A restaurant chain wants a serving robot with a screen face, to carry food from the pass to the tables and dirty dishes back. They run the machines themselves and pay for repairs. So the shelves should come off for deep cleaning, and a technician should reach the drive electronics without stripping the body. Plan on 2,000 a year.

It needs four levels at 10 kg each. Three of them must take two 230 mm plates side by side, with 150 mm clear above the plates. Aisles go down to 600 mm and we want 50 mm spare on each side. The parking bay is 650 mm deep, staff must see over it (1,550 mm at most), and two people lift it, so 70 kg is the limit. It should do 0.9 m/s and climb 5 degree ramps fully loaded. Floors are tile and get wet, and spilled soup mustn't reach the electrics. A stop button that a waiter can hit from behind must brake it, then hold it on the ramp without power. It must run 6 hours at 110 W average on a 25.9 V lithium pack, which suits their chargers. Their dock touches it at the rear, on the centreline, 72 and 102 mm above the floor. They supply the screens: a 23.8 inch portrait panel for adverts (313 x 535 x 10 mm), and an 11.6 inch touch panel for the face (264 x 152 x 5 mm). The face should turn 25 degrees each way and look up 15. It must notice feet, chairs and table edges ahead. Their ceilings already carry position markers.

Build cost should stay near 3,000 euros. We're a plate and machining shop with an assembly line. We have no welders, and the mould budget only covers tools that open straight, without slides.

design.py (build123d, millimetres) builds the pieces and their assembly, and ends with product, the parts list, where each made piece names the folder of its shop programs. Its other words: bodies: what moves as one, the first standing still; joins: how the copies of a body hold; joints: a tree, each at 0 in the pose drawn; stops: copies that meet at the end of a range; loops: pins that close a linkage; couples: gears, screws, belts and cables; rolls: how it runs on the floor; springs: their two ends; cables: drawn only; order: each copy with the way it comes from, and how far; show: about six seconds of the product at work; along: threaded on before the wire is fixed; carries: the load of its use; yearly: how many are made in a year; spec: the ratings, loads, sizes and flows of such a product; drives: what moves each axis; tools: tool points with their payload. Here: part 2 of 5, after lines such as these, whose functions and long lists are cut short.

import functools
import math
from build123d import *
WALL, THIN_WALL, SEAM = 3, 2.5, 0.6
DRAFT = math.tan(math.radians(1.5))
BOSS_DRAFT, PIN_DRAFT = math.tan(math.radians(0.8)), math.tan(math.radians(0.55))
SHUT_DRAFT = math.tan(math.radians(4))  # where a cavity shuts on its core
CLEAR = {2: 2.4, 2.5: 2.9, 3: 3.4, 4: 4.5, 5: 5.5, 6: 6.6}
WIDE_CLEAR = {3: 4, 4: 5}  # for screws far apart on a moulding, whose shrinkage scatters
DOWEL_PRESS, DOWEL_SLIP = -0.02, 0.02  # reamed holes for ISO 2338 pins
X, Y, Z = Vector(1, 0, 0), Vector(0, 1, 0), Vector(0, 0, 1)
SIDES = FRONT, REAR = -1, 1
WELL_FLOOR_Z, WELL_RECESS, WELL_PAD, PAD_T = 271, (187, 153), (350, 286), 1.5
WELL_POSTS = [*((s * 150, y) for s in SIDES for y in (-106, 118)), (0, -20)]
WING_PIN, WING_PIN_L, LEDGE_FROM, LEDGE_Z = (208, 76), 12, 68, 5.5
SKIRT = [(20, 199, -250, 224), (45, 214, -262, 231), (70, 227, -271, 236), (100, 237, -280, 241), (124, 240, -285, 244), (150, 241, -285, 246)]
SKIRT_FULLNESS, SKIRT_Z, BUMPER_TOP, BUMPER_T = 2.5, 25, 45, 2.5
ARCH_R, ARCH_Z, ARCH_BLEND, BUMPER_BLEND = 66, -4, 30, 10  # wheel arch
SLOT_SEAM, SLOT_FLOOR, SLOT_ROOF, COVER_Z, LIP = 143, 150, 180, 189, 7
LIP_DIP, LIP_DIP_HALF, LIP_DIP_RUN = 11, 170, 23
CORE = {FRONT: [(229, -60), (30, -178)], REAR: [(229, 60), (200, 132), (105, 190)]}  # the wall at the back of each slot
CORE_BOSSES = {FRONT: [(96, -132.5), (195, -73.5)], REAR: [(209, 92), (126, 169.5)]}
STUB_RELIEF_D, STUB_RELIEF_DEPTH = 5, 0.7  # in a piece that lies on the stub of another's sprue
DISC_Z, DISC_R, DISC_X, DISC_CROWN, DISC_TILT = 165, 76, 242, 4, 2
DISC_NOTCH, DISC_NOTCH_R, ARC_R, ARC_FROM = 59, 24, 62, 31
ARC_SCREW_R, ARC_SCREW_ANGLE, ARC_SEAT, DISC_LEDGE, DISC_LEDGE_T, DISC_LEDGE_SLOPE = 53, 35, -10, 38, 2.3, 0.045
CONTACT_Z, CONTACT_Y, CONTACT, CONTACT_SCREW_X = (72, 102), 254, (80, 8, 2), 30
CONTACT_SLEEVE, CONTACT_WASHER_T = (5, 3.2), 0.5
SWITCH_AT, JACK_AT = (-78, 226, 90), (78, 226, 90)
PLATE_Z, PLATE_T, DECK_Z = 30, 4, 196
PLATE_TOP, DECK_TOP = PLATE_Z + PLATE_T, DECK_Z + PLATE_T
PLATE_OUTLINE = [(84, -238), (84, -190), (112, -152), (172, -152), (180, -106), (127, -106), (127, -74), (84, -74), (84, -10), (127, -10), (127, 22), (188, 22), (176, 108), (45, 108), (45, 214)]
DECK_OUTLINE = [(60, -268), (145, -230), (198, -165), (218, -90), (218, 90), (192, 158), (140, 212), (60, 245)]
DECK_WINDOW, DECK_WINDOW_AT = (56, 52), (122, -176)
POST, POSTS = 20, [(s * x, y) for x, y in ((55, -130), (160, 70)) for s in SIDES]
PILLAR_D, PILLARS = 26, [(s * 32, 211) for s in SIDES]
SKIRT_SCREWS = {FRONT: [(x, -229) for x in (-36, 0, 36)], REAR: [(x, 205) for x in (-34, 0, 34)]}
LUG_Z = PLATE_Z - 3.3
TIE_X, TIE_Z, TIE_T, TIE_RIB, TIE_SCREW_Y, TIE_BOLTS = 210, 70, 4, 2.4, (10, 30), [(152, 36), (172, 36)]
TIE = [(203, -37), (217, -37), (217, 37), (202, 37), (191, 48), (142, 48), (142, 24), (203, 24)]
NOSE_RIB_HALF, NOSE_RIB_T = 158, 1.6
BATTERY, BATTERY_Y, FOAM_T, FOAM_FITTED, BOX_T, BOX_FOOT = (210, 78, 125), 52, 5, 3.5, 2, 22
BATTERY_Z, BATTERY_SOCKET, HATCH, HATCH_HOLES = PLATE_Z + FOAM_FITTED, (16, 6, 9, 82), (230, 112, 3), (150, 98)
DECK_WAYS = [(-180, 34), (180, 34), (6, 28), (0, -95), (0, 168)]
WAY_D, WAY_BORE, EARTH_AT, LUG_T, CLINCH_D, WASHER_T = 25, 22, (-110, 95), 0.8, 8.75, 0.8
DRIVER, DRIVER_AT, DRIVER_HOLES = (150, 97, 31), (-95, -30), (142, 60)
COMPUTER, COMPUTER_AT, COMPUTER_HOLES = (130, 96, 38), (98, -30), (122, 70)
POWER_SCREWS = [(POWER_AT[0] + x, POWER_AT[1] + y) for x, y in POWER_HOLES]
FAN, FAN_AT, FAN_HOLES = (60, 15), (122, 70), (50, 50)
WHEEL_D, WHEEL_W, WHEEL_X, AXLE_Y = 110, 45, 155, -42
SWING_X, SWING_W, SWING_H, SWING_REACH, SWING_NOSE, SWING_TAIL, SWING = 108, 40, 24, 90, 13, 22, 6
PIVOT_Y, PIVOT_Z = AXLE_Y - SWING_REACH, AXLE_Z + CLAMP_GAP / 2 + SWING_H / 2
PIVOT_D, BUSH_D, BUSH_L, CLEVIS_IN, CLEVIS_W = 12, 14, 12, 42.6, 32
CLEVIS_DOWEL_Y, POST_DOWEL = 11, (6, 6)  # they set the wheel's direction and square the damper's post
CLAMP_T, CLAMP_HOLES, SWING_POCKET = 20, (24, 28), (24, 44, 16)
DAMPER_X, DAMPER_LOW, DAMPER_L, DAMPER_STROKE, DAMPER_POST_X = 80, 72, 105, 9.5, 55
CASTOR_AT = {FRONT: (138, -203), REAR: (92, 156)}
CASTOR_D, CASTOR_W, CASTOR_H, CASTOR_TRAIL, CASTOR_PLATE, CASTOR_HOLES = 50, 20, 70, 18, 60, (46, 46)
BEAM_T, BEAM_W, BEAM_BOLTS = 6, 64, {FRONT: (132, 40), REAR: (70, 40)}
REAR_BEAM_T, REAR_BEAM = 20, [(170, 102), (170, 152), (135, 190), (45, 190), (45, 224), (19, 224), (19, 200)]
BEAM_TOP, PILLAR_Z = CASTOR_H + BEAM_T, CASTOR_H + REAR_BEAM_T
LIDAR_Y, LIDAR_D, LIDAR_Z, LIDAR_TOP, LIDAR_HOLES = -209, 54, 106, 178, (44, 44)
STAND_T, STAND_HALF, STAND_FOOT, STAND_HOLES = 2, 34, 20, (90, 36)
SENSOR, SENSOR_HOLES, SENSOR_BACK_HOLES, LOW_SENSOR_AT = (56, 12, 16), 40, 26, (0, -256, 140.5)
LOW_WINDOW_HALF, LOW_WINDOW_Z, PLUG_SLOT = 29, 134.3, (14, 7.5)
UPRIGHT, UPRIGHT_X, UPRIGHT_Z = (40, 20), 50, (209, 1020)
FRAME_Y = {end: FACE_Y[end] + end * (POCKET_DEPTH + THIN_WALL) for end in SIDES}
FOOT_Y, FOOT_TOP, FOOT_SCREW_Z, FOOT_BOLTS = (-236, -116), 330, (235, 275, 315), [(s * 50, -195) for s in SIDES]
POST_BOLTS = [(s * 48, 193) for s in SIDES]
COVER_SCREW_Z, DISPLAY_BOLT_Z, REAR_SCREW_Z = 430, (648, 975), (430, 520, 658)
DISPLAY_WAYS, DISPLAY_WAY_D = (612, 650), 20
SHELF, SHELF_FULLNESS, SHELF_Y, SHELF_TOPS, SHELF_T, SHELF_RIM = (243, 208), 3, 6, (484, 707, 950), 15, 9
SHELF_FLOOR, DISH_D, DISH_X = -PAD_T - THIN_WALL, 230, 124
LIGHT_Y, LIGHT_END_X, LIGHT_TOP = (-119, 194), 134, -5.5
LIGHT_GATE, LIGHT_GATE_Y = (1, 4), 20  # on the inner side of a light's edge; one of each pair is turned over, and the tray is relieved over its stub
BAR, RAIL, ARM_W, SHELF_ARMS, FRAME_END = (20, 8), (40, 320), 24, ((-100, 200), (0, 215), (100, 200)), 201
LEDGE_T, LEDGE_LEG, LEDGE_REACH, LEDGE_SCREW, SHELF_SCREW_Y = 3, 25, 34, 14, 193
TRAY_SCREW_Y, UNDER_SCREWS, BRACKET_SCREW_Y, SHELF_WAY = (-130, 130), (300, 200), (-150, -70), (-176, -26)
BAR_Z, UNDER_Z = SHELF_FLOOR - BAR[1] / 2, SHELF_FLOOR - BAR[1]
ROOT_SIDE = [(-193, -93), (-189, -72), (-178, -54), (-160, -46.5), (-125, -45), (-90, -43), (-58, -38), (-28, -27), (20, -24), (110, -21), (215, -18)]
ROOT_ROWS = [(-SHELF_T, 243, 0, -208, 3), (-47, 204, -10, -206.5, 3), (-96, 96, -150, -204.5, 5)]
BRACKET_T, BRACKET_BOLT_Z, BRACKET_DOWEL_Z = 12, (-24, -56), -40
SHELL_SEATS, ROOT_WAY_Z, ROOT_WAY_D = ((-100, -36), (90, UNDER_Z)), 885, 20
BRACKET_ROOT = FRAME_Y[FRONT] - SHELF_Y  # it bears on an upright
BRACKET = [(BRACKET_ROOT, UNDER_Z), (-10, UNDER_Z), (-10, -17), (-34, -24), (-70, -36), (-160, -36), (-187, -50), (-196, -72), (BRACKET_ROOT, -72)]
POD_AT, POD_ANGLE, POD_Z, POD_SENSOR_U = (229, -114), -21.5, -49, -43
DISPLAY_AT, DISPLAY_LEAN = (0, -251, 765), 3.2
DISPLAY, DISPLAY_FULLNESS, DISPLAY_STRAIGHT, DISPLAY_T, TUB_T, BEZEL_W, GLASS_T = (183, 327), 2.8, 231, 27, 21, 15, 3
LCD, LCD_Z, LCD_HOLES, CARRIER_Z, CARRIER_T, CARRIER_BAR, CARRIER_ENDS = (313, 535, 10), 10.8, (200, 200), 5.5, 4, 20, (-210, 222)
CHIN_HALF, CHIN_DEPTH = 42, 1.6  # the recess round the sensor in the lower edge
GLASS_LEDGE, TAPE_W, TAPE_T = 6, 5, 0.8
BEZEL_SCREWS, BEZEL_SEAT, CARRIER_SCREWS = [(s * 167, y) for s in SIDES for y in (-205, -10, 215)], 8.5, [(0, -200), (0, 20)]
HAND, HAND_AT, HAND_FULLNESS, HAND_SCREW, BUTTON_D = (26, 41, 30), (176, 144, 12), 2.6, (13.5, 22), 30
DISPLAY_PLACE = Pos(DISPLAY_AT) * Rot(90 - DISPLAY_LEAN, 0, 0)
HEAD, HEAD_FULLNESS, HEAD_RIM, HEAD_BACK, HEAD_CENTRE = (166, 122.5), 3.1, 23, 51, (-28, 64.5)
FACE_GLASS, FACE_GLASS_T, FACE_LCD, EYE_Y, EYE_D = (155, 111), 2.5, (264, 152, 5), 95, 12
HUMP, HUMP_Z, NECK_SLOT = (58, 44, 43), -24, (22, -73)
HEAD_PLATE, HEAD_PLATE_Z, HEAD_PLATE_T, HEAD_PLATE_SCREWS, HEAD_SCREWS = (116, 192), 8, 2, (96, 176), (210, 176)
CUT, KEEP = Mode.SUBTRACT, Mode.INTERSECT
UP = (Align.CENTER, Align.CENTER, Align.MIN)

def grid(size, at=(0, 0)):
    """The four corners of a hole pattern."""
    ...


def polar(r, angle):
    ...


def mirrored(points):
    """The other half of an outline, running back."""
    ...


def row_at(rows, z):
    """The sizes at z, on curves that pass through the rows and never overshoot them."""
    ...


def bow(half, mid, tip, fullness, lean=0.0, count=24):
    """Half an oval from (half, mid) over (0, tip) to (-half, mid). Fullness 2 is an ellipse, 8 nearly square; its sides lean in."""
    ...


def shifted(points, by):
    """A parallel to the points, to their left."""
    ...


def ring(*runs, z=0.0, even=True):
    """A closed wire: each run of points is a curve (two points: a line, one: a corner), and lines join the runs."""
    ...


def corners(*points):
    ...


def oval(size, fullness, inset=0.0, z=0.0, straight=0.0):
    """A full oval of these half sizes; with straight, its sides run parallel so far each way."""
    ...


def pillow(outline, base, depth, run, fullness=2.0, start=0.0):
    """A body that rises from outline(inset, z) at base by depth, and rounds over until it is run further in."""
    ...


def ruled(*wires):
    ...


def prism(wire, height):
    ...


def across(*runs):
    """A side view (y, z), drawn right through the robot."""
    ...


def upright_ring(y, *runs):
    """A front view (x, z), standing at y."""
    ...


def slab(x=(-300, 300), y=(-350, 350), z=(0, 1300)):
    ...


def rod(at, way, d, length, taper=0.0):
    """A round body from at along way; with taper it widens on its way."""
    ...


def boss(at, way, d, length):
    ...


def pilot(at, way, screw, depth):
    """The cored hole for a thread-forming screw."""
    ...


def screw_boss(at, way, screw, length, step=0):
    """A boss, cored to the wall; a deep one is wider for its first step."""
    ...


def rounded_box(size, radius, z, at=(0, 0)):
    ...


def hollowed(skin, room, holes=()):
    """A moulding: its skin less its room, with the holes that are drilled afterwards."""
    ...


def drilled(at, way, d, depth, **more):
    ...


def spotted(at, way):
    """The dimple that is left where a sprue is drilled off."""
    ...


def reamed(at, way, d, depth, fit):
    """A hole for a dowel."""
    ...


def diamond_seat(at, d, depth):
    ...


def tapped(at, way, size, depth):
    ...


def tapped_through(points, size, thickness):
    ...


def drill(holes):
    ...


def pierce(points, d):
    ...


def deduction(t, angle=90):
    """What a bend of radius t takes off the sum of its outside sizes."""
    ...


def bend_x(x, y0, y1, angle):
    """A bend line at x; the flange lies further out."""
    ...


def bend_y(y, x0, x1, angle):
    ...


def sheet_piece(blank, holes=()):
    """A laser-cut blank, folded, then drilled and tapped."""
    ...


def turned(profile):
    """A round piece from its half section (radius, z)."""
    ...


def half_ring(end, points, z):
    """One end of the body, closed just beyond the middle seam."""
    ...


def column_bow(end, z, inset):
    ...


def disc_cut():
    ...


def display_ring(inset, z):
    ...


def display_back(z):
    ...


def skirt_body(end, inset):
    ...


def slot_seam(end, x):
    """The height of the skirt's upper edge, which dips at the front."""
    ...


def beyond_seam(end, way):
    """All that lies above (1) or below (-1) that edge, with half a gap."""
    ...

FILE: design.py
def arch_blend(r, z, way):
    """What rounds the corner between the wheel arch and a level edge at z, below (-1) or above (1) the piece."""
    centre = z - way * r
    y, meet = math.sqrt((ARCH_R + r) ** 2 - (centre - ARCH_Z) ** 2), ARCH_Z + (centre - ARCH_Z) * ARCH_R / (ARCH_R + r)
    return slab(y=(-y, y), z=(meet, z + way * 10)) - [rod((-301, s * y, centre), X, 2 * r, 602) for s in SIDES]


def arch_cut():
    return rod((-300, 0, ARCH_Z), X, 2 * ARCH_R, 600)


def wheel_arch():
    return arch_cut() + arch_blend(ARCH_BLEND, SKIRT_Z - 1, -1)


def ridge(z, inset):
    """The hollow rib that carries a charging strip."""
    return Pos(0, 0, z) * Rot(-90, 0, 0) * ruled(rounded_box((96 - 2 * inset, 17 - 2 * inset), 6 - inset, 222 - inset), rounded_box((88 - 2 * inset, 13 - 2 * inset), 4.5 - inset, CONTACT_Y - inset))


def switch_pocket(at, out):
    return Pos(at) * Rot(-90, 0, 0) * ruled(rounded_box((30 + 2 * out, 24 + 2 * out), 5 + out, -out), rounded_box((33 + 2 * out, 27 + 2 * out), 6.5 + out, 25))


@functools.cache
def skirt_skin(end):
    with BuildPart() as skin:
        add(skirt_body(end, 0))
        add(slab(y=(end * SEAM / 2, end * 320), z=(SKIRT_Z - 1, 160)), mode=KEEP)
        if end == REAR:
            add([ridge(z, 0) for z in CONTACT_Z])
            add([switch_pocket(at, 0) for at in (SWITCH_AT, JACK_AT)], mode=CUT)
            add([rod((s * CONTACT_SCREW_X, CONTACT_Y + 1, z), -Y, CONTACT_SLEEVE[0] + 0.1, 5) for s in SIDES for z in CONTACT_Z], mode=CUT)
            add(Pos(SWITCH_AT) * slab((-9.6, 9.6), (-4, 1), (-6.45, 6.45)), mode=CUT)
    return skin.part


def tie_seat(y):
    """The underside of a tie's rib, so far from the seam."""
    return TIE_Z - TIE_RIB - (y - TIE_SCREW_Y[0]) * PIN_DRAFT


def tie_rib(end, s):
    """Over the wheel arch; a tie holds the ribs of both skirts to the bottom plate."""
    def level(y):
        top, x = TIE_Z + (y + TIE[0][1]) * PIN_DRAFT, TIE_X - 7 - y * PIN_DRAFT
        return upright_ring(end * y, *corners((s * x, tie_seat(y)), (s * 240, tie_seat(y)), (s * 240, top), (s * x, top)))

    return ruled(level(-10), level(200))


def nose_rib():
    """Leads a knock on the nose or on a castor's bulge into the front beam."""
    def level(out):
        return Plane.XZ.offset(BEAM_W / 2 + 0.3 + out - CASTOR_AT[FRONT][1]) * Pos(0, CASTOR_H + BEAM_T / 2) * Wire.make_rect(2 * (NOSE_RIB_HALF + out * PIN_DRAFT), NOSE_RIB_T + 2 * out * PIN_DRAFT)

    return ruled(level(0), level(50))


@functools.cache
def skirt_room(end):
    def lug(out):
        y, draft = SKIRT_SCREWS[end][0][1] + end * out, out * PIN_DRAFT
        return upright_ring(y, *corners(*((s * (43 + draft), z) for s, z in ((-1, LUG_Z - draft), (1, LUG_Z - draft), (1, PLATE_Z + draft - 0.09), (-1, PLATE_Z + draft - 0.09)))))

    with BuildPart() as room:
        add(skirt_body(end, WALL))
        if end == REAR:
            add([ridge(z, THIN_WALL) for z in CONTACT_Z])
            add([switch_pocket(at, THIN_WALL) for at in (SWITCH_AT, JACK_AT)], mode=CUT)
        add([ruled(lug(-8), lug(40)), *(tie_rib(end, s) for s in SIDES), *[nose_rib()] * (end == FRONT)], mode=CUT)
        add([beyond_seam(end, 1), disc_cut(), wheel_arch(), across(*corners((-end * 10, 0), (end * 270, 0), (end * 270, SKIRT_Z), (-end * 10, SKIRT_Z + 280 * PIN_DRAFT)))])
    return room.part


TIE_SCREWS = {end: [(s * TIE_X, end * y, tie_seat(y)) for s in SIDES for y in TIE_SCREW_Y] for end in SIDES}
SKIRT_SPRUE = drilled((0, row_at(SKIRT, 40)[1], 37), Y, 6, WALL + 4)  # under the bumper
CONTACT_SPRUE = drilled((0, CONTACT_Y, CONTACT_Z[0]), -Y, 5, THIN_WALL)  # under the lower charging strip


def skirt_holes(end):
    screws = [*((*p, LUG_Z) for p in SKIRT_SCREWS[end]), *TIE_SCREWS[end]]
    return [drilled(p, Z, CLEAR[4], 4) for p in screws] + ([drilled(JACK_AT, -Y, 8.1, WALL), CONTACT_SPRUE] if end == REAR else [SKIRT_SPRUE])


def make_front_skirt():
    return hollowed(skirt_skin(FRONT), skirt_room(FRONT), skirt_holes(FRONT))


def make_rear_skirt():
    return hollowed(skirt_skin(REAR), skirt_room(REAR), skirt_holes(REAR))


def skirt_tie_blank():
    """The right one; the left one is turned over."""
    with BuildSketch() as blank:
        Polygon(*TIE, align=None)
        fillet(blank.vertices(), 4)
    return blank.sketch, TIE_T, []


SKIRT_TIE_HOLES = tapped_through([(TIE_X, s * y) for s in SIDES for y in TIE_SCREW_Y], 4, TIE_T) + tapped_through(TIE_BOLTS, 5, TIE_T)


def make_skirt_tie():
    return sheet_piece(skirt_tie_blank(), SKIRT_TIE_HOLES)


@functools.cache
def bumper_skin(end):
    with BuildPart() as skin:
        add(skirt_body(end, -BUMPER_T))
        add(slab(y=(end * 10, end * 320), z=(SKIRT_Z - 0.5, BUMPER_TOP)), mode=KEEP)
    return skin.part


@functools.cache
def bumper_room(end):
    with BuildPart() as room:
        add([skirt_body(end, 0), wheel_arch(), arch_blend(BUMPER_BLEND, BUMPER_TOP + 0.3, 1)])
    return room.part


def make_front_bumper():
    return hollowed(bumper_skin(FRONT), bumper_room(FRONT))


def make_rear_bumper():
    return hollowed(bumper_skin(REAR), bumper_room(REAR))


def core_ring(end, inset, z):
    """The plan of the wall at the back of a slot."""
    half = [(CORE[end][0][0], -end * 20), *CORE[end]]
    face = Face(ring(*corners(*half, *mirrored(half))))
    face = face.fillet_2d(22, [v for v in face.vertices() if v.Y * end > 0])
    return (face.outer_wire().offset_2d(-inset) if inset else face.outer_wire()).moved(Pos(0, 0, z))


def disc_notches(height=(100, 220)):
    return [slab((s * (DISC_X - 9), s * 260), (-DISC_R - 0.5, DISC_R + 0.5), height) for s in SIDES]


def tray_body(end, inset):
    half, front, rear = row_at(SKIRT, SLOT_SEAM - LIP_DIP / 2)
    tip, run = (front, LIP_DIP_RUN) if end == FRONT else (rear, LIP)

    def edge(side_in, tip_in, lift):
        points = bow(half - side_in, -end * 4, tip - end * tip_in, SKIRT_FULLNESS, DRAFT)
        return ring([(x, y, lift(x)) for x, y in points], [(side_in - half, -end * 8, lift(half)), (half - side_in, -end * 8, lift(half))])

    with BuildPart() as body:
        add(ruled(edge(inset - 1, inset - 1, lambda x: 120 - inset), edge(inset, inset, lambda x: slot_seam(end, x) + 2.2 - inset * 0.45),
                  edge(LIP + inset * 0.3, run + inset * 0.3, lambda x: SLOT_FLOOR - inset)))
        add(ruled(core_ring(end, inset, SLOT_SEAM), core_ring(end, inset + 1, SLOT_ROOF + inset)))
    return body.part


LOW_WINDOW = (-LOW_WINDOW_HALF, LOW_WINDOW_HALF)  # it runs out through the nose, so that the low sensor sees the floor
TRAY_GATE = {end: (0, CORE[end][-1][1] - end * (1 + THIN_WALL / 2), SLOT_ROOF) for end in SIDES}


@functools.cache
def slot_tray_skin(end):
    with BuildPart() as skin:
        add(tray_body(end, 0))
        add(slab(y=(end * SEAM / 2, end * 320)), mode=KEEP)
        add([pilot((*p, SLOT_ROOF), -Z, 3.5, 18) for x, y in CORE_BOSSES[end] for p in ((x, y), (-x, y))], mode=CUT)
        if end == FRONT:
            add(slab(LOW_WINDOW, (-290, -281), (LOW_WINDOW_Z, 160)), mode=CUT)
    return skin.part


@functools.cache
def slot_tray_room(end):
    with BuildPart() as room:
        add(tray_body(end, THIN_WALL))
        add([boss((s * x, y, SLOT_ROOF - 22), Z, 7.5, 30) for x, y in CORE_BOSSES[end] for s in SIDES], mode=CUT)
        add([beyond_seam(end, -1), *disc_notches()])
        if end == FRONT:
            add([rod((0, LIDAR_Y, 140), Z, LIDAR_D + 3, 20), slab(LOW_WINDOW, (-281, -262), (130, 160))])
        else:
            add([rod((*p, 140), Z, PILLAR_D + 1.5, 20) for p in PILLARS])
    return room.part


def make_front_slot_tray():
    return hollowed(slot_tray_skin(FRONT), slot_tray_room(FRONT))


def make_rear_slot_tray():
    return hollowed(slot_tray_skin(REAR), slot_tray_room(REAR))


def roof_body(end, inset):
    levels = ((DECK_Z + inset, inset - 0.4), (COVER_Z - 2.3 + inset * 0.45, inset), (SLOT_ROOF + inset, LIP + inset * 0.3))
    return ruled(*(half_ring(end, column_bow(end, COVER_Z, less), z) for z, less in levels))


@functools.cache
def slot_roof_skin(end):
    with BuildPart() as skin:
        add(roof_body(end, 0))
        add(slab(y=(end * SEAM / 2, end * 320)), mode=KEEP)
        add([rod((s * x, y, SLOT_ROOF - 1), Z, 4.5, 20, -BOSS_DRAFT) for x, y in CORE_BOSSES[end] for s in SIDES], mode=CUT)
        add([rod((*p, SLOT_ROOF - 1), Z, PILLAR_D + 1.5, 6) for p in PILLARS], mode=CUT)
        add(boss(Vector(TRAY_GATE[end]) + Z * STUB_RELIEF_DEPTH, -Z, STUB_RELIEF_D, 2), mode=CUT)
    return skin.part


@functools.cache
def slot_roof_room(end):
    with BuildPart() as room:
        add([roof_body(end, THIN_WALL), slab(z=(COVER_Z - SEAM / 2, 220)), prism(core_ring(end, 14, SLOT_ROOF - 1), 12), *disc_notches()])
        add([boss((s * x, y, DECK_Z + 1), -Z, 8, 16) for x, y in CORE_BOSSES[end] for s in SIDES], mode=CUT)
    return room.part


def make_front_slot_roof():
    return hollowed(slot_roof_skin(FRONT), slot_roof_room(FRONT))


def make_rear_slot_roof():
    return hollowed(slot_roof_skin(REAR), slot_roof_room(REAR))


def crowned(inset, base):
    """The crown of a side disc and its light arcs, from base up to z = -inset."""
    with BuildPart() as crown:
        with BuildSketch(Plane.XZ):
            with BuildLine():
                top = TangentArc((0, -inset), (DISC_R - inset, -DISC_CROWN - inset), tangent=(1, 0))
                Polyline(top @ 1, (DISC_R - inset, base), (0, base), top @ 0)
            make_face()
        revolve(axis=Axis.Z)
    return Rot(0, 0, 90) * crown.part


def arc_zone(inner, outer, start, z, taper=0.0):
    """The upper light arc's share of the disc."""
    return (rod((0, 0, z[0]), Z, 2 * outer, z[1] - z[0]) - rod((0, 0, z[0]), Z, 2 * inner, z[1] - z[0], taper)) & slab(y=(start, 100), z=z)


ARC_SCREWS = [polar(ARC_SCREW_R, 90 + s * ARC_SCREW_ANGLE) for s in SIDES]
DISC_PLACES = [Pos(0, 0, DISC_Z) * Rot(0, 0, 90 * s) * Pos(0, -DISC_X, 0) * Rot(90 + DISC_TILT, 0, 0) for s in SIDES]
DISC_SCREWS, DISC_SEAT_Z = [(s * (DISC_X - DISC_LEDGE + 7), y) for s in SIDES for y in (-11, 11)], DECK_Z - DISC_LEDGE_T - 7 * DISC_LEDGE_SLOPE


def disc_ledge():
    """The tab by which a disc is screwed under the deck."""
    def level(x, half):
        t = DISC_LEDGE_T + (x - DISC_X + DISC_LEDGE) * DISC_LEDGE_SLOPE
        return Wire.make_polygon([(x, -half, DECK_Z), (x, half, DECK_Z), (x, half, DECK_Z - t), (x, -half, DECK_Z - t)])

    return DISC_PLACES[1].inverse() * ruled(level(DISC_X - DISC_LEDGE, 19), level(DISC_X - 1.5, 20))


@functools.cache
def side_disc_skin():
    with BuildPart() as skin:
        add([crowned(0, -DISC_CROWN - THIN_WALL), disc_ledge()])
        for turn in (0, 180):
            add([boss(Vector(*p, ARC_SEAT).rotate(Axis.Z, turn), Z, 5, 7) for p in ARC_SCREWS])
            add(Rot(0, 0, turn) * arc_zone(ARC_R, 90, ARC_FROM, (-8, 1)), mode=CUT)
            add(Rot(0, 0, turn) * prism(rounded_box((80, 2 * DISC_NOTCH_R), DISC_NOTCH_R - 0.5, -8, (DISC_NOTCH + 40, 0)), 9), mode=CUT)
    return skin.part


@functools.cache
def side_disc_room():
    with BuildPart() as room:
        add(crowned(THIN_WALL, -7))
        add(disc_ledge(), mode=CUT)
        for turn in (0, 180):
            places = [Vector(*p, ARC_SEAT).rotate(Axis.Z, turn) for p in ARC_SCREWS]
            add([boss(p, Z, 5, 7) for p in places], mode=CUT)
            add([pilot(p, Z, 2.2, 5.5) for p in places])
    return room.part


def side_disc_holes():
    home = DISC_PLACES[1].inverse()
    return [drilled((home * Pos(*p, DISC_SEAT_Z)).position, Y.rotate(Axis.X, -DISC_TILT), CLEAR[3], 3, countersink=6.72) for p in DISC_SCREWS[2:]]


def make_side_disc():
    return hollowed(side_disc_skin(), side_disc_room(), side_disc_holes())


@functools.cache
def light_arc_skin():
    with BuildPart() as skin:
        add(crowned(0, ARC_SEAT - 2))
        add(arc_zone(ARC_R + 0.25, 90, ARC_FROM + 0.25, (ARC_SEAT - 2, 1), DRAFT), mode=KEEP)
        add(arc_zone(ARC_SCREW_R - 4.5, ARC_R + 1, ARC_FROM + 8.5, (ARC_SEAT - 2, ARC_SEAT)))
        add([rod((*p, ARC_SEAT - 3), Z, 2.6, 4) for p in ARC_SCREWS], mode=CUT)
    return skin.part


@functools.cache
def light_arc_room():
    return Rot(0, 0, -90) * turned([(ARC_R + 1.8, ARC_SEAT - 3), (DISC_R + 3, ARC_SEAT - 3), (DISC_R + 2, -DISC_CROWN - 2.2), (ARC_R + 2.3, -DISC_CROWN - 0.8)])


def make_light_arc():
    return hollowed(light_arc_skin(), light_arc_room())


def contact_strip_blank():
    with BuildSketch() as blank:
        RectangleRounded(*CONTACT[:2], 2)
    return blank.sketch, CONTACT[2], []


CONTACT_HOLES = [drilled((s * CONTACT_SCREW_X, 0, CONTACT[2]), -Z, 3.2, CONTACT[2], countersink=6.3) for s in SIDES]


def make_charging_strip():
    return sheet_piece(contact_strip_blank(), CONTACT_HOLES)


# ======== Shelves, about the middle of their top face

def shelf_ring(inset, z):
    return oval(SHELF, SHELF_FULLNESS, inset, z)


def light_plan(s, gap=0.0):
    """Where the rim is a light; its rear end is cut square to the rim."""
    corner = (LIGHT_END_X + gap, LIGHT_Y[1] - 10)
    plan = [(80, LIGHT_Y[0] + gap), (260, LIGHT_Y[0] + gap), (260, 220), (LIGHT_END_X + gap + 12, 220), corner, (80, 60)]
    return ring(*corners(*((s * x, y) for x, y in plan)))


def light_zone(gap):
    return Pos(0, 0, -SHELF_T - 1) * prism(light_plan(1, gap), SHELF_T + 1 + LIGHT_TOP)


def countersunk(at, way, size, holes=CLEAR):
    """The seat of an ISO 10642 screw, with its clearance hole."""
    return rod(Vector(at) - way * 0.5, way, 2.24 * size + 1, 0.5 + (2.24 * size - holes[size]) / 2, -1) + rod(at, way, holes[size], 6)


@functools.cache
def shelf_tray_skin():
    with BuildPart() as skin:
        add(ruled(shelf_ring(0, -SHELF_T), shelf_ring(0.3, -2.5), shelf_ring(1.1, -0.8), shelf_ring(3, 0)))
        add(ruled(shelf_ring(SHELF_RIM + 1.5, -PAD_T), shelf_ring(SHELF_RIM - 1, 1)), mode=CUT)
        add([countersunk((s * UPRIGHT_X, y, -PAD_T), -Z, 3, WIDE_CLEAR) & slab(z=(SHELF_FLOOR - 0.5, 0)) for s in SIDES for y in TRAY_SCREW_Y], mode=CUT)
    return skin.part


def rim_notches():
    """For the lights, their socket and the frame's rails; their ends lean 3 degrees."""
    def notch(plan, top):
        foot = plan.offset_2d(2 * DRAFT * (top + SHELF_T + 1), kind=Kind.INTERSECTION)
        return ruled(Pos(0, 0, -SHELF_T - 1) * foot, Pos(0, 0, top) * plan)

    rails = [notch(Pos(s * UPRIGHT_X, 0) * Wire.make_rect(BAR[0] + SEAM, 500), UNDER_Z + 0.3) for s in SIDES]
    return [*(notch(light_plan(s), LIGHT_TOP) for s in SIDES), notch(Pos(0, -210) * Wire.make_rect(10, 40), -5), *rails]


@functools.cache
def shelf_tray_room():
    with BuildPart() as room:
        add([ruled(shelf_ring(THIN_WALL, -SHELF_T - 1), shelf_ring(THIN_WALL + 0.3, SHELF_FLOOR)), *rim_notches()])
        with Locations((THIN_WALL - SHELF[0], LIGHT_GATE_Y, LIGHT_TOP)):
            Box(2 * LIGHT_GATE[0] + 0.6, LIGHT_GATE[1] + 2, 2 * STUB_RELIEF_DEPTH)
    return room.part


SHELF_TRAY_HOLES = [spotted((0, 0, -PAD_T), -Z)]


def make_shelf_tray():
    return hollowed(shelf_tray_skin(), shelf_tray_room(), SHELF_TRAY_HOLES)


def make_shelf_underside():
    with BuildPart() as skin:
        add(prism(shelf_ring(THIN_WALL + 0.6, UNDER_Z - THIN_WALL), THIN_WALL))
        for y in (-150, -50, 50, 150):  # ribs that back the tray
            for x0, x1 in ((-26, -8), (8, 26), (74, 200 - abs(y) / 5), (abs(y) / 5 - 200, -74)):
                add(ruled(*(Wire.make_rect(x1 - x0 - less, 1.5 - less).moved(Pos((x0 + x1) / 2, y, z)) for z, less in ((UNDER_Z, 0), (SHELF_FLOOR - 0.1, 0.25)))))
        add([countersunk((*p, UNDER_Z - THIN_WALL), Z, 3, WIDE_CLEAR) for p in grid(UNDER_SCREWS)], mode=CUT)
        tongue = SHELF_Y - FRAME_Y[FRONT] - LEDGE_REACH - 0.5
        add([slab((s * UPRIGHT_X - 10.5, s * UPRIGHT_X + 10.5), (end * tongue, end * 220), (-20, 0)) for s in SIDES for end in SIDES], mode=CUT)
    return skin.part


def root_side(inset):
    return shifted([(y, row_at(ROOT_SIDE, y)[0]) for y in (-193, -191, -188, -184, -178, -170, -160, -145, *range(-125, -20, 15), 0, 30, 70, 120, 170, 215)], inset)


POD_PLACES = [Pos(s * POD_AT[0], POD_AT[1]) * Rot(0, 0, 90 - s * (90 - POD_ANGLE)) for s in SIDES]


def root_body(inset):
    """The underside of the top shelf: deep at its root, with a sensor pod at each side."""
    rings = [ring(bow(half - inset * 1.4, mid, tip + inset, fullness)[::-1], bow(half - inset * 1.4, mid, SHELF[1] - inset - (-SHELF_T - z) * 0.4, 3), z=z + (inset and 0.5)) for z, half, mid, tip, fullness in ROOT_ROWS]
    side = root_side(inset)
    pod = ruled(rounded_box((34 - 2 * inset, 68 - 2 * inset), 9 - inset, POD_Z + inset, (-41, 0)), rounded_box((66 - 2 * inset, 92 - 2 * inset), 14 - inset, -18 + inset * 1.2, (-40, 0)))
    with BuildPart() as body:
        add(ruled(*rings))
        add(across(side, *corners((230, side[-1][1]), (230, -110), (-230, -110), (-230, ROOT_SIDE[0][1] + inset))), mode=CUT)
        add([place * pod for place in POD_PLACES])
    return body.part


def pod_window():
    return slab((-23.5, -14), (-24, 24), (-60, -25))


ROOT_SEATS = [(s * UPRIGHT_X, y, z) for s in SIDES for y, z in SHELL_SEATS]


@functools.cache
def root_shell_skin():
    with BuildPart() as skin:
        add(root_body(0))
        add(slab(z=(-120, -SHELF_T - SEAM / 2)), mode=KEEP)
        rim = ruled(shelf_ring(0.1, -SHELF_T - SEAM / 2), shelf_ring(0.2, UNDER_Z)) - ruled(shelf_ring(THIN_WALL, -SHELF_T - 1), shelf_ring(THIN_WALL - 0.1, UNDER_Z + 0.3))
        add([rim & slab((s * UPRIGHT_X - 10, s * UPRIGHT_X + 10), (100, 300), (-20, 0)) for s in SIDES])  # these close the tray's rear notches
        add([boss(seat, -Z, 11, 4) for seat in ROOT_SEATS[1::2]])
        add([pocket((x, y, z - THIN_WALL), -Z, 6.6, CLEAR[3], 14) for x, y, z in ROOT_SEATS], mode=CUT)
        for place in POD_PLACES:
            add(place * pod_window(), mode=CUT)
            add([place * countersunk((POD_SENSOR_U + 8, s * SENSOR_HOLES / 2, POD_Z), Z, 3) for s in SIDES], mode=CUT)
    return skin.part


@functools.cache
def root_shell_room():
    with BuildPart() as room:
        add(root_body(THIN_WALL))
        for x, width, bottom in ((-UPRIGHT_X, BRACKET_T + 0.8, BRACKET[-1][1] - 0.5), (UPRIGHT_X, BRACKET_T + 0.8, BRACKET[-1][1] - 0.5), (0, ROOT_WAY_D, ROOT_WAY_Z - ROOT_WAY_D / 2 - SHELF_TOPS[2])):
            add(ruled(rounded_box((width, 18), 1, bottom, (x, -206)), rounded_box((width + 1.6, 18), 1, -10, (x, -206))))
        add([boss(seat, -Z, 11, 9) for seat in ROOT_SEATS], mode=CUT)
        add([place * rod((POD_SENSOR_U + 8, s * SENSOR_HOLES / 2, POD_Z + 1), Z, 7.5, 5) for place in POD_PLACES for s in SIDES], mode=CUT)
    return room.part


ROOT_SHELL_HOLES = [spotted((0, 0, row_at(ROOT_SIDE, 0)[0]), Z)]


def make_top_shelf_shell():
    return hollowed(root_shell_skin(), root_shell_room(), ROOT_SHELL_HOLES)


def make_shelf_light():
    with BuildPart() as light:
        add(ruled(shelf_ring(0, -SHELF_T), shelf_ring(0.15, LIGHT_TOP)))
        add(ruled(shelf_ring(THIN_WALL, -SHELF_T - 1), shelf_ring(THIN_WALL - 0.2, LIGHT_TOP + 1)), mode=CUT)
        add(light_zone(0.3), mode=KEEP)
    return light.part


def shelf_pad_outline():
    return shelf_ring(SHELF_RIM + 2.5, 0)


def make_shelf_pad():
    with BuildPart() as pad:
        extrude(Face(shelf_pad_outline()), PAD_T, dir=Z)
    return pad.part


def well_pad_outline():
    return rounded_box(WELL_PAD, 32, 0)


def make_well_pad():
    with BuildPart() as pad:
        extrude(Face(well_pad_outline()), PAD_T, dir=Z)
    return pad.part


def shelf_frame_blank(ends):
    """Two rails with three arms that carry the dishes, and necks at these ends, which leave the leads a way inside the rim."""
    with BuildSketch() as blank:
        with Locations((-UPRIGHT_X, 0), (UPRIGHT_X, 0)):
            RectangleRounded(*RAIL, 8)
            with Locations(*((0, end * FRAME_END / 2) for end in ends)):
                Rectangle(BAR[0], FRAME_END)
        for y, half in SHELF_ARMS:
            with Locations((0, y)):
                RectangleRounded(2 * half, ARM_W, 6)
        fillet([v for v in blank.vertices() if abs(v.X) < 2 * UPRIGHT_X and abs(v.Y) < RAIL[1] / 2 - 10], 4)
    return blank.sketch, BAR[1], []


def on_rails(*ys):
    return [(s * UPRIGHT_X, y) for s in SIDES for y in ys]


SHELF_FRAME_HOLES = tapped_through(on_rails(-SHELF_SCREW_Y, SHELF_SCREW_Y), 4, BAR[1]) + tapped_through(on_rails(*TRAY_SCREW_Y) + grid(UNDER_SCREWS), 3, BAR[1])
TOP_FRAME_HOLES = [*tapped_through(on_rails(*TRAY_SCREW_Y, SHELL_SEATS[1][0]), 3, BAR[1]), *(drilled((*p, BAR[1]), -Z, CLEAR[4], BAR[1], countersink=8.96) for p in on_rails(*BRACKET_SCREW_Y))]

def make_shelf_frame():
    return sheet_piece(shelf_frame_blank(SIDES), SHELF_FRAME_HOLES)


def make_top_shelf_frame():
    return sheet_piece(shelf_frame_blank([FRONT]), TOP_FRAME_HOLES)


def shelf_ledge_blank():
    """A plate on the frame, with two tongues that a lower shelf is laid on."""
    less, half = deduction(LEDGE_T), UPRIGHT_X + BAR[0] / 2
    with BuildSketch() as blank:
        add(outlined([(half, -LEDGE_LEG), (half, LEDGE_REACH - less), (half - BAR[0], LEDGE_REACH - less), (half - BAR[0], -3 * LEDGE_T)], 2))
        pierce(on_rails(SHELF_Y - FRAME_Y[FRONT] - SHELF_SCREW_Y - less), CLEAR[4] + 1)
    return blank.sketch, LEDGE_T, [((x - BAR[0] / 2, -less / 2), (x + BAR[0] / 2, -less / 2), 90) for x, _ in on_rails(0)]


LEDGE_HOLES = [drilled((*p, LEDGE_T), -Z, CLEAR[4], LEDGE_T, countersink=8.96) for p in on_rails(-LEDGE_SCREW)]


def make_shelf_ledge():
    return sheet_piece(shelf_ledge_blank(), LEDGE_HOLES)


def shelf_bracket_blank():
    """The cantilever under the top shelf; x runs rearward and y up."""
    with BuildSketch() as blank:
        Polygon(*BRACKET[::-1], align=None)
        fillet([v for v in blank.vertices() if -190 < v.X < -20], 20)
        pierce([SHELF_WAY], PLUG_SLOT[0])
    return blank.sketch, BRACKET_T, []


SHELF_BRACKET_HOLES = [*(tapped((BRACKET_ROOT, z, BRACKET_T / 2), X, 6, 17) for z in BRACKET_BOLT_Z), *(tapped((y, UNDER_Z, BRACKET_T / 2), -Y, 4, 9.5) for y in BRACKET_SCREW_Y),
                       tapped((*SHELL_SEATS[0], BRACKET_T / 2), Y, 3, 6.5), reamed((BRACKET_ROOT, BRACKET_DOWEL_Z, BRACKET_T / 2), X, 4, 8, DOWEL_PRESS)]


def make_shelf_bracket():
    return sheet_piece(shelf_bracket_blank(), SHELF_BRACKET_HOLES)


# ======== Display and hands, in the display's frame

def on_display(x, z):
    """Where a level bolt at (x, z) meets the display's back, in the display's frame."""
    return (DISPLAY_PLACE.inverse() * Pos(x, display_back(z), z)).position


BOLT_WAY = Z.rotate(Axis.X, DISPLAY_LEAN)
DISPLAY_SEATS = [on_display(s * UPRIGHT_X, z) for z in DISPLAY_BOLT_Z for s in SIDES]
HAND_SCREWS = [(s * (HAND_AT[0] + HAND_SCREW[0]), HAND_AT[1] + v * HAND_SCREW[1]) for s in SIDES for v in SIDES]
DOWN_SENSOR_AT = (0, -DISPLAY[1] + SENSOR[2] - 1, TUB_T - SENSOR[1] / 2 - 0.5)
DOWN_SENSOR_SCREWS = [(s * SENSOR_HOLES / 2, DOWN_SENSOR_AT[1] - SENSOR[2] / 2 + 1) for s in SIDES]


def pocket(at, way, head, hole, depth=40):
    """A deep screw pocket whose seat lies at at, open along way."""
    return boss(at, way, head, depth) + rod(Vector(at) + way, -way, hole, 1 + 2 * THIN_WALL)


def hand_ears():
    return [Pos(x - math.copysign(4, x), y) * prism(rounded_box((16.5, 8.5), 4.2, TUB_T - THIN_WALL), THIN_WALL) for x, y in HAND_SCREWS]


def chin():
    """A shallow recess in the lower edge of tub and bezel, drafted away from their seam; more so on the tub, round the sensor's window."""
    floor = [(CHIN_DEPTH - DISPLAY[1] + abs(out) * draft, TUB_T + out) for out, draft in ((-16, SHUT_DRAFT), (0, 0), (8, DRAFT))]
    return across(*corners(*floor, (-340, floor[-1][1]), (-340, floor[0][1]))) & slab((-CHIN_HALF, CHIN_HALF), z=(0, 40))


@functools.cache
def display_tub_skin():
    with BuildPart() as skin:
        add([pillow(display_ring, TUB_T, -TUB_T, 11, 2.3), *hand_ears()])
        add([chin(), *(rod((*p, TUB_T - 4), Z, 3.2, 5) for p in HAND_SCREWS)], mode=CUT)
        add([pocket((*p, BEZEL_SEAT), -Z, 6.2, 3.2) for p in BEZEL_SCREWS], mode=CUT)
        add([rod((p.X, p.Y, -1), Z, 7, 8) for p in DISPLAY_SEATS], mode=CUT)
        add([countersunk((*p, 0), Z, 4) for p in CARRIER_SCREWS], mode=CUT)
        add([pocket((*p, 5.5), -Z, 6.2, CLEAR[3]) for p in DOWN_SENSOR_SCREWS], mode=CUT)
    return skin.part


@functools.cache
def display_tub_room():
    with BuildPart() as room:
        add(pillow(display_ring, TUB_T + 0.5, WALL - TUB_T - 0.5, 8.5, 2.3, WALL))
        add([boss((*p, BEZEL_SEAT + THIN_WALL), -Z, 10.4, 10) for p in BEZEL_SCREWS], mode=CUT)
        add([rod((*p, CARRIER_Z), -Z, 11.5, 4) for p in [*((p.X, p.Y) for p in DISPLAY_SEATS), *CARRIER_SCREWS]], mode=CUT)
        add(Pos(DOWN_SENSOR_AT) * slab((-28.4, 28.4), (-25, 0), (-6.4, 10)))
        add([boss((*p, DOWN_SENSOR_AT[2] - SENSOR[1] / 2), -Z, 10.4, 7.5) for p in DOWN_SENSOR_SCREWS], mode=CUT)
    return room.part


DISPLAY_TUB_HOLES = [*(drilled(on_display(0, z), Z, DISPLAY_WAY_D, WALL) for z in DISPLAY_WAYS), *(drilled((s * DISPLAY[0], HAND_AT[1], HAND_AT[2]), -X * s, 8, 5) for s in SIDES)]


def make_display_tub():
    return hollowed(display_tub_skin(), display_tub_room(), DISPLAY_TUB_HOLES)


TAPE_Z = DISPLAY_T - GLASS_T - TAPE_T


def bezel_bosses():
    return [boss((*p, BEZEL_SEAT + THIN_WALL), Z, 6, 11.5) for p in BEZEL_SCREWS]


@functools.cache
def bezel_skin():
    with BuildPart() as skin:
        add([pillow(display_ring, TUB_T + 0.2, DISPLAY_T - TUB_T - 0.2, 6), *bezel_bosses()])
        add([ruled(display_ring(BEZEL_W + 4 * DRAFT, TAPE_Z), display_ring(BEZEL_W - DRAFT, TAPE_Z + 5)), prism(display_ring(BEZEL_W + GLASS_LEDGE, TUB_T), 4), chin()], mode=CUT)
    return skin.part


@functools.cache
def bezel_room():
    with BuildPart() as room:
        add(ruled(display_ring(WALL, TUB_T), display_ring(WALL + 2, DISPLAY_T - WALL)))
        add(prism(display_ring(BEZEL_W - THIN_WALL, TUB_T - 1), 6), mode=CUT)
        add(bezel_bosses(), mode=CUT)
        add([pilot((*p, BEZEL_SEAT + THIN_WALL), Z, 2.9, 10) for p in BEZEL_SCREWS])
    return room.part


def make_display_bezel():
    return hollowed(bezel_skin(), bezel_room())


def glass_tape_outline():
    outer = BEZEL_W + GLASS_LEDGE - TAPE_W - 0.2
    return Face(display_ring(outer, 0), [display_ring(outer + TAPE_W, 0)])


def make_glass_tape():
    """Acrylic foam tape, adhesive on both faces."""
    with BuildPart() as tape:
        extrude(glass_tape_outline(), TAPE_T, dir=Z)
    return tape.part


def display_carrier_blank():
    """A ladder, with arms to the panel's screws."""
    with BuildSketch() as blank:
        with Locations(*on_rails(sum(CARRIER_ENDS) / 2)):
            Rectangle(CARRIER_BAR, CARRIER_ENDS[1] - CARRIER_ENDS[0])
        with Locations(*CARRIER_SCREWS, (0, CARRIER_ENDS[1] - CARRIER_BAR / 2)):
            Rectangle(2 * UPRIGHT_X, CARRIER_BAR)
        with Locations(*grid((LCD_HOLES[0] / 2 + UPRIGHT_X + CARRIER_BAR / 2, LCD_HOLES[1]))):
            Rectangle(LCD_HOLES[0] / 2 - UPRIGHT_X + CARRIER_BAR / 2, CARRIER_BAR)
        fillet(blank.vertices(), 6)
        pierce(grid(LCD_HOLES), CLEAR[4])
    return blank.sketch, CARRIER_T, []


CARRIER_HOLES = [*(tapped(p + BOLT_WAY * CARRIER_Z / BOLT_WAY.Z - Z * CARRIER_Z, BOLT_WAY, 4, CARRIER_T + 2) for p in DISPLAY_SEATS), *tapped_through(CARRIER_SCREWS, 4, CARRIER_T)]


def make_display_carrier():
    return sheet_piece(display_carrier_blank(), CARRIER_HOLES)


def hand_body(way, inset):
    """Half a right hand, about its middle; way 1 is the front half."""
    def outline(less, z):
        shrink = 1 - less / HAND[0]
        return oval(((HAND[0] - inset) * shrink, (HAND[1] - inset) * shrink), HAND_FULLNESS, z=z)

    return pillow(outline, -way * inset / 5, way * (HAND[2] - inset * 0.8), HAND[0] - 3.5, HAND_FULLNESS)


def hand_cuts():
    """Where a hand clasps the display's edge, and the hole for its button."""
    edge, back, front = DISPLAY[0] - HAND_AT[0] + 0.2, -HAND_AT[2] - 0.3, DISPLAY_T - HAND_AT[2] + 0.3
    slot = Solid.extrude(Face(upright_ring(-60, *corners((-40, back), (edge, back), (edge + 0.3, 0), (edge, front), (-40, front)))), Y * 120)
    return [slot, rod((12, 0, 0), X, BUTTON_D + 0.2, 20)]


EAR_Z = (TUB_T - THIN_WALL - HAND_AT[2], TUB_T - HAND_AT[2])
HAND_POSTS = [(HAND_SCREW[0], v * HAND_SCREW[1]) for v in SIDES]


@functools.cache
def hand_skin(way):
    with BuildPart() as skin:
        add(hand_body(way, 0))
        if way < 0:
            add([rod((*p, EAR_Z[0]), -Z, 7.4, 9, BOSS_DRAFT) for p in HAND_POSTS])
            add([boss((*p, -6), -Z, 6, 30) + [boss((*p, 0), Z * s, 3.2, 7) for s in SIDES] for p in HAND_POSTS], mode=CUT)
    return skin.part


@functools.cache
def hand_room(way):
    with BuildPart() as room:
        add([hand_body(way, THIN_WALL), *hand_cuts()])
        if way < 0:
            add([rod((*p, EAR_Z[0]), -Z, 7.4, 11, BOSS_DRAFT) + boss((*p, -3.5), -Z, 9.6, 30) for p in HAND_POSTS], mode=CUT)
        else:
            add([screw_boss((*p, EAR_Z[1]), Z, 2.9, 22) for p in HAND_POSTS], mode=CUT)
    return room.part


def make_hand_front():
    return hollowed(hand_skin(1), hand_room(1))


def make_hand_back():
    return hollowed(hand_skin(-1), hand_room(-1))


# ======== Head shells, in the face frame

def head_ring(inset, z):
    return oval(HEAD, HEAD_FULLNESS, inset, z)


GLASS_Z, BACK_BOSS_Z = HEAD_RIM - FACE_GLASS_T, 3


def glass_ring(inset, z):
    return oval(FACE_GLASS, HEAD_FULLNESS, inset, z)


@functools.cache
def head_rim_skin():
    with BuildPart() as skin:
        add(pillow(head_ring, SEAM / 2, HEAD_RIM - SEAM / 2, 8.5, 3.6))
        add([prism(glass_ring(0, GLASS_Z), 4), prism(rounded_box((FACE_LCD[0] + 1, FACE_LCD[1] + 1), 4, GLASS_Z - 4), 5)], mode=CUT)
        add(prism(rounded_box((32, 15), 2, GLASS_Z - 4, (0, EYE_Y)), 5), mode=CUT)
    return skin.part


@functools.cache
def head_rim_room():
    with BuildPart() as room:
        add(pillow(head_ring, 0, GLASS_Z - THIN_WALL, 3.2, 3, THIN_WALL))
        for z, screws in ((HEAD_PLATE_Z + HEAD_PLATE_T, HEAD_PLATE_SCREWS), (BACK_BOSS_Z, HEAD_SCREWS)):
            add([boss((*p, z), Z, 6, 17) - pilot((*p, z), Z, 2.9, GLASS_Z - 2 - z) for p in grid(screws)], mode=CUT)
    return room.part


def make_head_rim():
    return hollowed(head_rim_skin(), head_rim_room())


def head_back_body(inset):
    def dome(less, z):
        return oval((HEAD[0] - inset - less * 1.25, HEAD[1] - inset - less), HEAD_FULLNESS - less / 150, z=z)

    def hump(less, z):
        shrink = 1 - less / HUMP[1]
        return Pos(0, -HEAD_CENTRE[1] + 2) * oval(((HUMP[0] - inset) * shrink, (HUMP[1] - inset) * shrink), 2.2, z=z)

    return pillow(dome, inset / 5 - SEAM / 2, inset * 0.8 - HEAD_BACK + SEAM / 2, 104 - inset, 2.1) + pillow(hump, HUMP_Z + 2 + inset / 5, inset * 0.8 - HUMP[2] - 2, HUMP[1] - 4)


def back_pillars():
    return [boss((*p, BACK_BOSS_Z), -Z, 10.4, 45) for p in grid(HEAD_SCREWS)]


@functools.cache
def head_back_skin():
    with BuildPart() as skin:
        add([head_back_body(0), *(p & slab(z=(-5, 10)) for p in back_pillars())])
        add([pocket((*p, -SEAM), -Z, 6.2, 3.2, 50) for p in grid(HEAD_SCREWS)], mode=CUT)
    return skin.part


@functools.cache
def head_back_room():
    with BuildPart() as room:
        add(head_back_body(THIN_WALL))
        add(ruled(*(rounded_box((2 * NECK_SLOT[0] - less, 80 - less), 18 - less / 2, z, (0, NECK_SLOT[1] - 40)) for z, less in ((1, 0), (-80, 3)))))
        add(back_pillars(), mode=CUT)
    return room.part


def make_head_back():
    return hollowed(head_back_skin(), head_back_room())


# ======== Chassis and spine frame

DAMPER_POSTS = [(s * DAMPER_POST_X, AXLE_Y) for s in SIDES]
CLEVIS_BOLTS = [(s * SWING_X + dx, PIVOT_Y) for s in SIDES for dx in (-9, 9)]
CLEVIS_DOWELS = [(s * SWING_X, PIVOT_Y + v * CLEVIS_DOWEL_Y) for s in SIDES for v in SIDES]
POST_DOWELS = [(x + POST_DOWEL[0], y + POST_DOWEL[1]) for x, y in DAMPER_POSTS]
WING_PINS = grid((2 * WING_PIN[0], 2 * WING_PIN[1]))
BEAM_BOLT_AT = [*(p for end in SIDES for p in grid(BEAM_BOLTS[end], (0, CASTOR_AT[end][1]))), *((s * x, y) for s in SIDES for x, y in TIE_BOLTS)]
BOX_HALF, BOX_H = BATTERY[0] / 2 + BOX_T + 3, BATTERY[2] + 2 * FOAM_FITTED + BOX_T - PLATE_T
BOX_SCREWS = grid((2 * BOX_HALF + BOX_FOOT, 56), (0, BATTERY_Y))
HATCH_SCREWS = grid(HATCH_HOLES, (0, BATTERY_Y))
STAND_SCREWS = grid(STAND_HOLES, (0, CASTOR_AT[FRONT][1]))
TRAY_SCREWS = [(s * x, y) for end in SIDES for x, y in CORE_BOSSES[end] for s in SIDES]


def outlined(half, radius):
    """A plate's outline from its right half, with round corners."""
    with BuildSketch() as plate:
        Polygon(*half, *mirrored(half), align=None)
        fillet(plate.vertices(), radius)
    return plate.sketch


def bottom_plate_blank():
    with BuildSketch() as blank:
        add(outlined(PLATE_OUTLINE, 8))
        pierce(POSTS + DAMPER_POSTS + CLEVIS_BOLTS, CLEAR[6])
        pierce(BEAM_BOLT_AT, CLEAR[5])
        with Locations((0, BATTERY_Y)):  # the battery comes out downward
            RectangleRounded(BATTERY[0] + 4, BATTERY[1] + 4, 6, mode=CUT)
        with Locations(*((x, -92) for x in range(-24, 25, 12))):  # air inlet
            SlotOverall(60, 6, 90, mode=CUT)
    return blank.sketch, PLATE_T, []


BOTTOM_PLATE_HOLES = [*tapped_through(BOX_SCREWS + HATCH_SCREWS + SKIRT_SCREWS[FRONT] + SKIRT_SCREWS[REAR], 4, PLATE_T),
                      *(reamed((*p, PLATE_T), -Z, d, PLATE_T, DOWEL_PRESS) for d, places in ((4, CLEVIS_DOWELS[::2]), (3, POST_DOWELS)) for p in places),
                      *(diamond_seat((*p, PLATE_T), 4, PLATE_T) for p in CLEVIS_DOWELS[1::2])]


def make_bottom_plate():
    return sheet_piece(bottom_plate_blank(), BOTTOM_PLATE_HOLES)


def battery_hatch_blank():
    with BuildSketch() as blank:
        RectangleRounded(*HATCH[:2], 8)
        pierce(grid(HATCH_HOLES), CLEAR[4])
    return blank.sketch, HATCH[2], []


def make_battery_hatch():
    return sheet_piece(battery_hatch_blank())


def deck_blank():
    with BuildSketch() as blank:
        add(outlined(DECK_OUTLINE, 90))
        pierce(POSTS + PILLARS, CLEAR[6])
        pierce(TRAY_SCREWS, 4)
        pierce(DECK_WAYS, WAY_D)
        pierce([FAN_AT], FAN[0] - 6)
        with Locations(*((s * DECK_WINDOW_AT[0], DECK_WINDOW_AT[1]) for s in SIDES)):
            RectangleRounded(*DECK_WINDOW, 12, mode=CUT)
    return blank.sketch, PLATE_T, []


DECK_HOLES = [*(drilled((*p, PLATE_T), -Z, 8.5, PLATE_T, ream=CLINCH_D) for p in FOOT_BOLTS + POST_BOLTS), *tapped_through([*WELL_POSTS, *grid(DRIVER_HOLES, DRIVER_AT), *grid(FAN_HOLES, FAN_AT), EARTH_AT], 4, PLATE_T),
              *tapped_through(DISC_SCREWS + grid(COMPUTER_HOLES, COMPUTER_AT), 3, PLATE_T), *(drilled((*p, PLATE_T), -Z, 4, PLATE_T, ream=4.2) for p in POWER_SCREWS),
              *(drilled((*p, PLATE_T), -Z, CLEAR[6], PLATE_T, countersink=13.44) for p in DAMPER_POSTS), *(reamed((*p, PLATE_T), -Z, 4, PLATE_T, DOWEL_PRESS) for p in WING_PINS)]


def make_deck():
    return sheet_piece(deck_blank(), DECK_HOLES)


def end_holes(length):
    return [tapped((0, 0, 0), Z, 6, 15), tapped((0, 0, length), -Z, 6, 15)]


POST_L, PILLAR_L, SPACER_L, SPACER_D, SPACER_WALL = DECK_Z - PLATE_TOP, DECK_Z - PILLAR_Z, CASTOR_H - PLATE_TOP, 16, 4
POST_HOLES = [tapped((0, 0, 0), Z, 6, 15), tapped((0, 0, POST_L), -Z, 6, 10), tapped((POST / 2, 0, DAMPER_LOW + DAMPER_L - PLATE_TOP), -X, 6, POST + 2), reamed((*POST_DOWEL, 0), Z, 3, 5, DOWEL_SLIP)]


def make_post():
    """One bar serves all six places; the cross hole carries a damper."""
    with BuildPart() as post:
        Box(POST, POST, POST_L, align=UP)
        drill(POST_HOLES)
    return post.part


def make_pillar():
    with BuildPart() as pillar:
        Cylinder(PILLAR_D / 2, PILLAR_L, align=UP)
        drill(end_holes(PILLAR_L))
    return pillar.part


def make_beam_spacer():
    with BuildPart() as spacer:
        Cylinder(SPACER_D / 2, SPACER_L, align=UP)
        Hole(SPACER_D / 2 - SPACER_WALL)
    return spacer.part


def beam_blank(end):
    x, y = CASTOR_AT[end]
    with BuildSketch() as blank:
        if end == FRONT:
            RectangleRounded(2 * x + BEAM_W, BEAM_W, 8)
        else:
            add(outlined([(u, v - y) for u, v in REAR_BEAM], 10))
    return blank.sketch, BEAM_T if end == FRONT else REAR_BEAM_T, []


def beam_holes(end):
    x, y = CASTOR_AT[end]
    bolts = [p for s in SIDES for p in grid(CASTOR_HOLES, (s * x, 0))] + grid(BEAM_BOLTS[end])
    if end == FRONT:
        return tapped_through(bolts, 5, BEAM_T) + tapped_through(grid(STAND_HOLES), 4, BEAM_T)
    return [tapped((*p, 0), Z, 5, 8) for p in bolts] + [drilled((u, v - y, 0), Z, CLEAR[6], REAR_BEAM_T) for u, v in PILLARS]


def make_front_beam():
    return sheet_piece(beam_blank(FRONT), beam_holes(FRONT))


def make_rear_beam():
    return sheet_piece(beam_blank(REAR), beam_holes(REAR))


def hat(half, height, foot, width, t):
    """The bends of a hat section that hangs down from its crown, where its blank ends, and how far its feet lie out in the flat."""
    less = deduction(t)
    lines = (half + height - 1.5 * less, half - less / 2)
    return [bend_x(s * x, -width / 2, width / 2, angle) for x, angle in zip(lines, (90, -90)) for s in SIDES], half + height + foot + t - 2 * less, height + t - 2 * less


def battery_box_blank():
    width, lip, less = BATTERY[1] - 4, 24, deduction(BOX_T)
    bends, end, shift = hat(BOX_HALF, BOX_H, BOX_FOOT, width, BOX_T)
    side = BATTERY[1] / 2 + BOX_T + 1.5
    with BuildSketch() as blank:
        RectangleRounded(2 * end, width, 4)
        RectangleRounded(150, 2 * (side + lip - less), 4)
        pierce([(x + math.copysign(shift, x), y - BATTERY_Y) for x, y in BOX_SCREWS], CLEAR[4])
    return blank.sketch, BOX_T, bends + [bend_y(s * (side - less / 2), -75, 75, -90) for s in SIDES]


def make_battery_box():
    return sheet_piece(battery_box_blank())


def battery_pad_outline():
    return rounded_box((BATTERY[0] / 2 - 24, BATTERY[1] - 14), 5, 0)


def make_battery_pad():
    with BuildPart() as pad:
        extrude(Face(battery_pad_outline()), FOAM_T, dir=Z)
    return pad.part


def lidar_stand_blank():
    """A hat for the lidar, with a tab in front for the low stereo sensor; about the middle of the front beam."""
    width, less, y0 = 60, deduction(STAND_T), CASTOR_AT[FRONT][1]
    bends, end, shift = hat(STAND_HALF, LIDAR_Z - BEAM_TOP, STAND_FOOT, width, STAND_T)
    face = LOW_SENSOR_AT[1] - y0
    sensor = face - (LOW_SENSOR_AT[2] - LIDAR_Z + STAND_T) + less
    with BuildSketch() as blank:
        RectangleRounded(2 * end, width, 4)
        with Locations((0, (sensor - 6) / 2)):
            RectangleRounded(54, 6 - sensor, 3)
        pierce([(x + math.copysign(shift, x), y) for x, y in grid(STAND_HOLES)], CLEAR[4])
        pierce(grid(LIDAR_HOLES, (0, LIDAR_Y - y0)) + [(s * SENSOR_BACK_HOLES / 2, sensor) for s in SIDES], CLEAR[3])
        with Locations((0, sensor)):  # it passes a USB-C plug
            RectangleRounded(*PLUG_SLOT, 2, mode=CUT)
    return blank.sketch, STAND_T, bends + [bend_y(face + less / 2, -27, 27, 90)]


def make_lidar_stand():
    return sheet_piece(lidar_stand_blank())


CLEVIS_HALF, CLEVIS_EYE = CLEVIS_IN / 2 + PLATE_T, PIVOT_Z - PLATE_TOP


def clevis_blank():
    less = deduction(PLATE_T)
    with BuildSketch() as blank:
        SlotCenterToCenter(2 * (CLEVIS_HALF + CLEVIS_EYE - less), CLEVIS_W)
    return blank.sketch, PLATE_T, [bend_x(s * (CLEVIS_HALF - less / 2), -CLEVIS_W / 2, CLEVIS_W / 2, 90) for s in SIDES]


CLEVIS_HOLES = [drilled((CLEVIS_HALF, 0, CLEVIS_EYE), -X, PIVOT_D - 0.3, 2 * CLEVIS_HALF, ream=PIVOT_D), *(drilled((x - SWING_X, 0, 0), Z, CLEAR[6], PLATE_T) for x, _ in CLEVIS_BOLTS[2:]),
                *(reamed((0, s * CLEVIS_DOWEL_Y, 0), Z, 4, PLATE_T, DOWEL_SLIP) for s in SIDES)]


def make_clevis():
    return sheet_piece(clevis_blank(), CLEVIS_HOLES)


PIN_R, PIN_GROOVE, PIN_L, PIN_HEAD = PIVOT_D / 2 - 0.025, 2 * CLEVIS_HALF + 0.5, 2 * CLEVIS_HALF + 5, (8, 3)
CLIP_GROOVE = (10, 1.25)  # for a DIN 6799 size 10 clip
PIVOT_PIN = [(0, -PIN_HEAD[1]), (PIN_HEAD[0], -PIN_HEAD[1]), (PIN_HEAD[0], 0), (PIN_R, 0), (PIN_R, PIN_GROOVE), (CLIP_GROOVE[0] / 2, PIN_GROOVE), (CLIP_GROOVE[0] / 2, PIN_GROOVE + CLIP_GROOVE[1]),
             (PIN_R, PIN_GROOVE + CLIP_GROOVE[1]), (PIN_R, PIN_L - 0.8), (PIN_R - 0.8, PIN_L), (0, PIN_L)]


def make_pivot_pin():
    return turned(PIVOT_PIN)


SWING_HOLES = [drilled((SWING_W / 2, 0, 0), -X, BUSH_D - 0.3, SWING_W, ream=BUSH_D), *(tapped((s * SWING_W / 2, SWING_REACH, DAMPER_LOW - PIVOT_Z), -X * s, 6, 13) for s in SIDES)]
SWING_TAPS = [tapped((*p, -SWING_H / 2), Z, 6, SWING_H + 2) for p in grid(CLAMP_HOLES, (0, SWING_REACH))]
SWING_POCKET_Y, SWING_POCKET_R = 42, 6
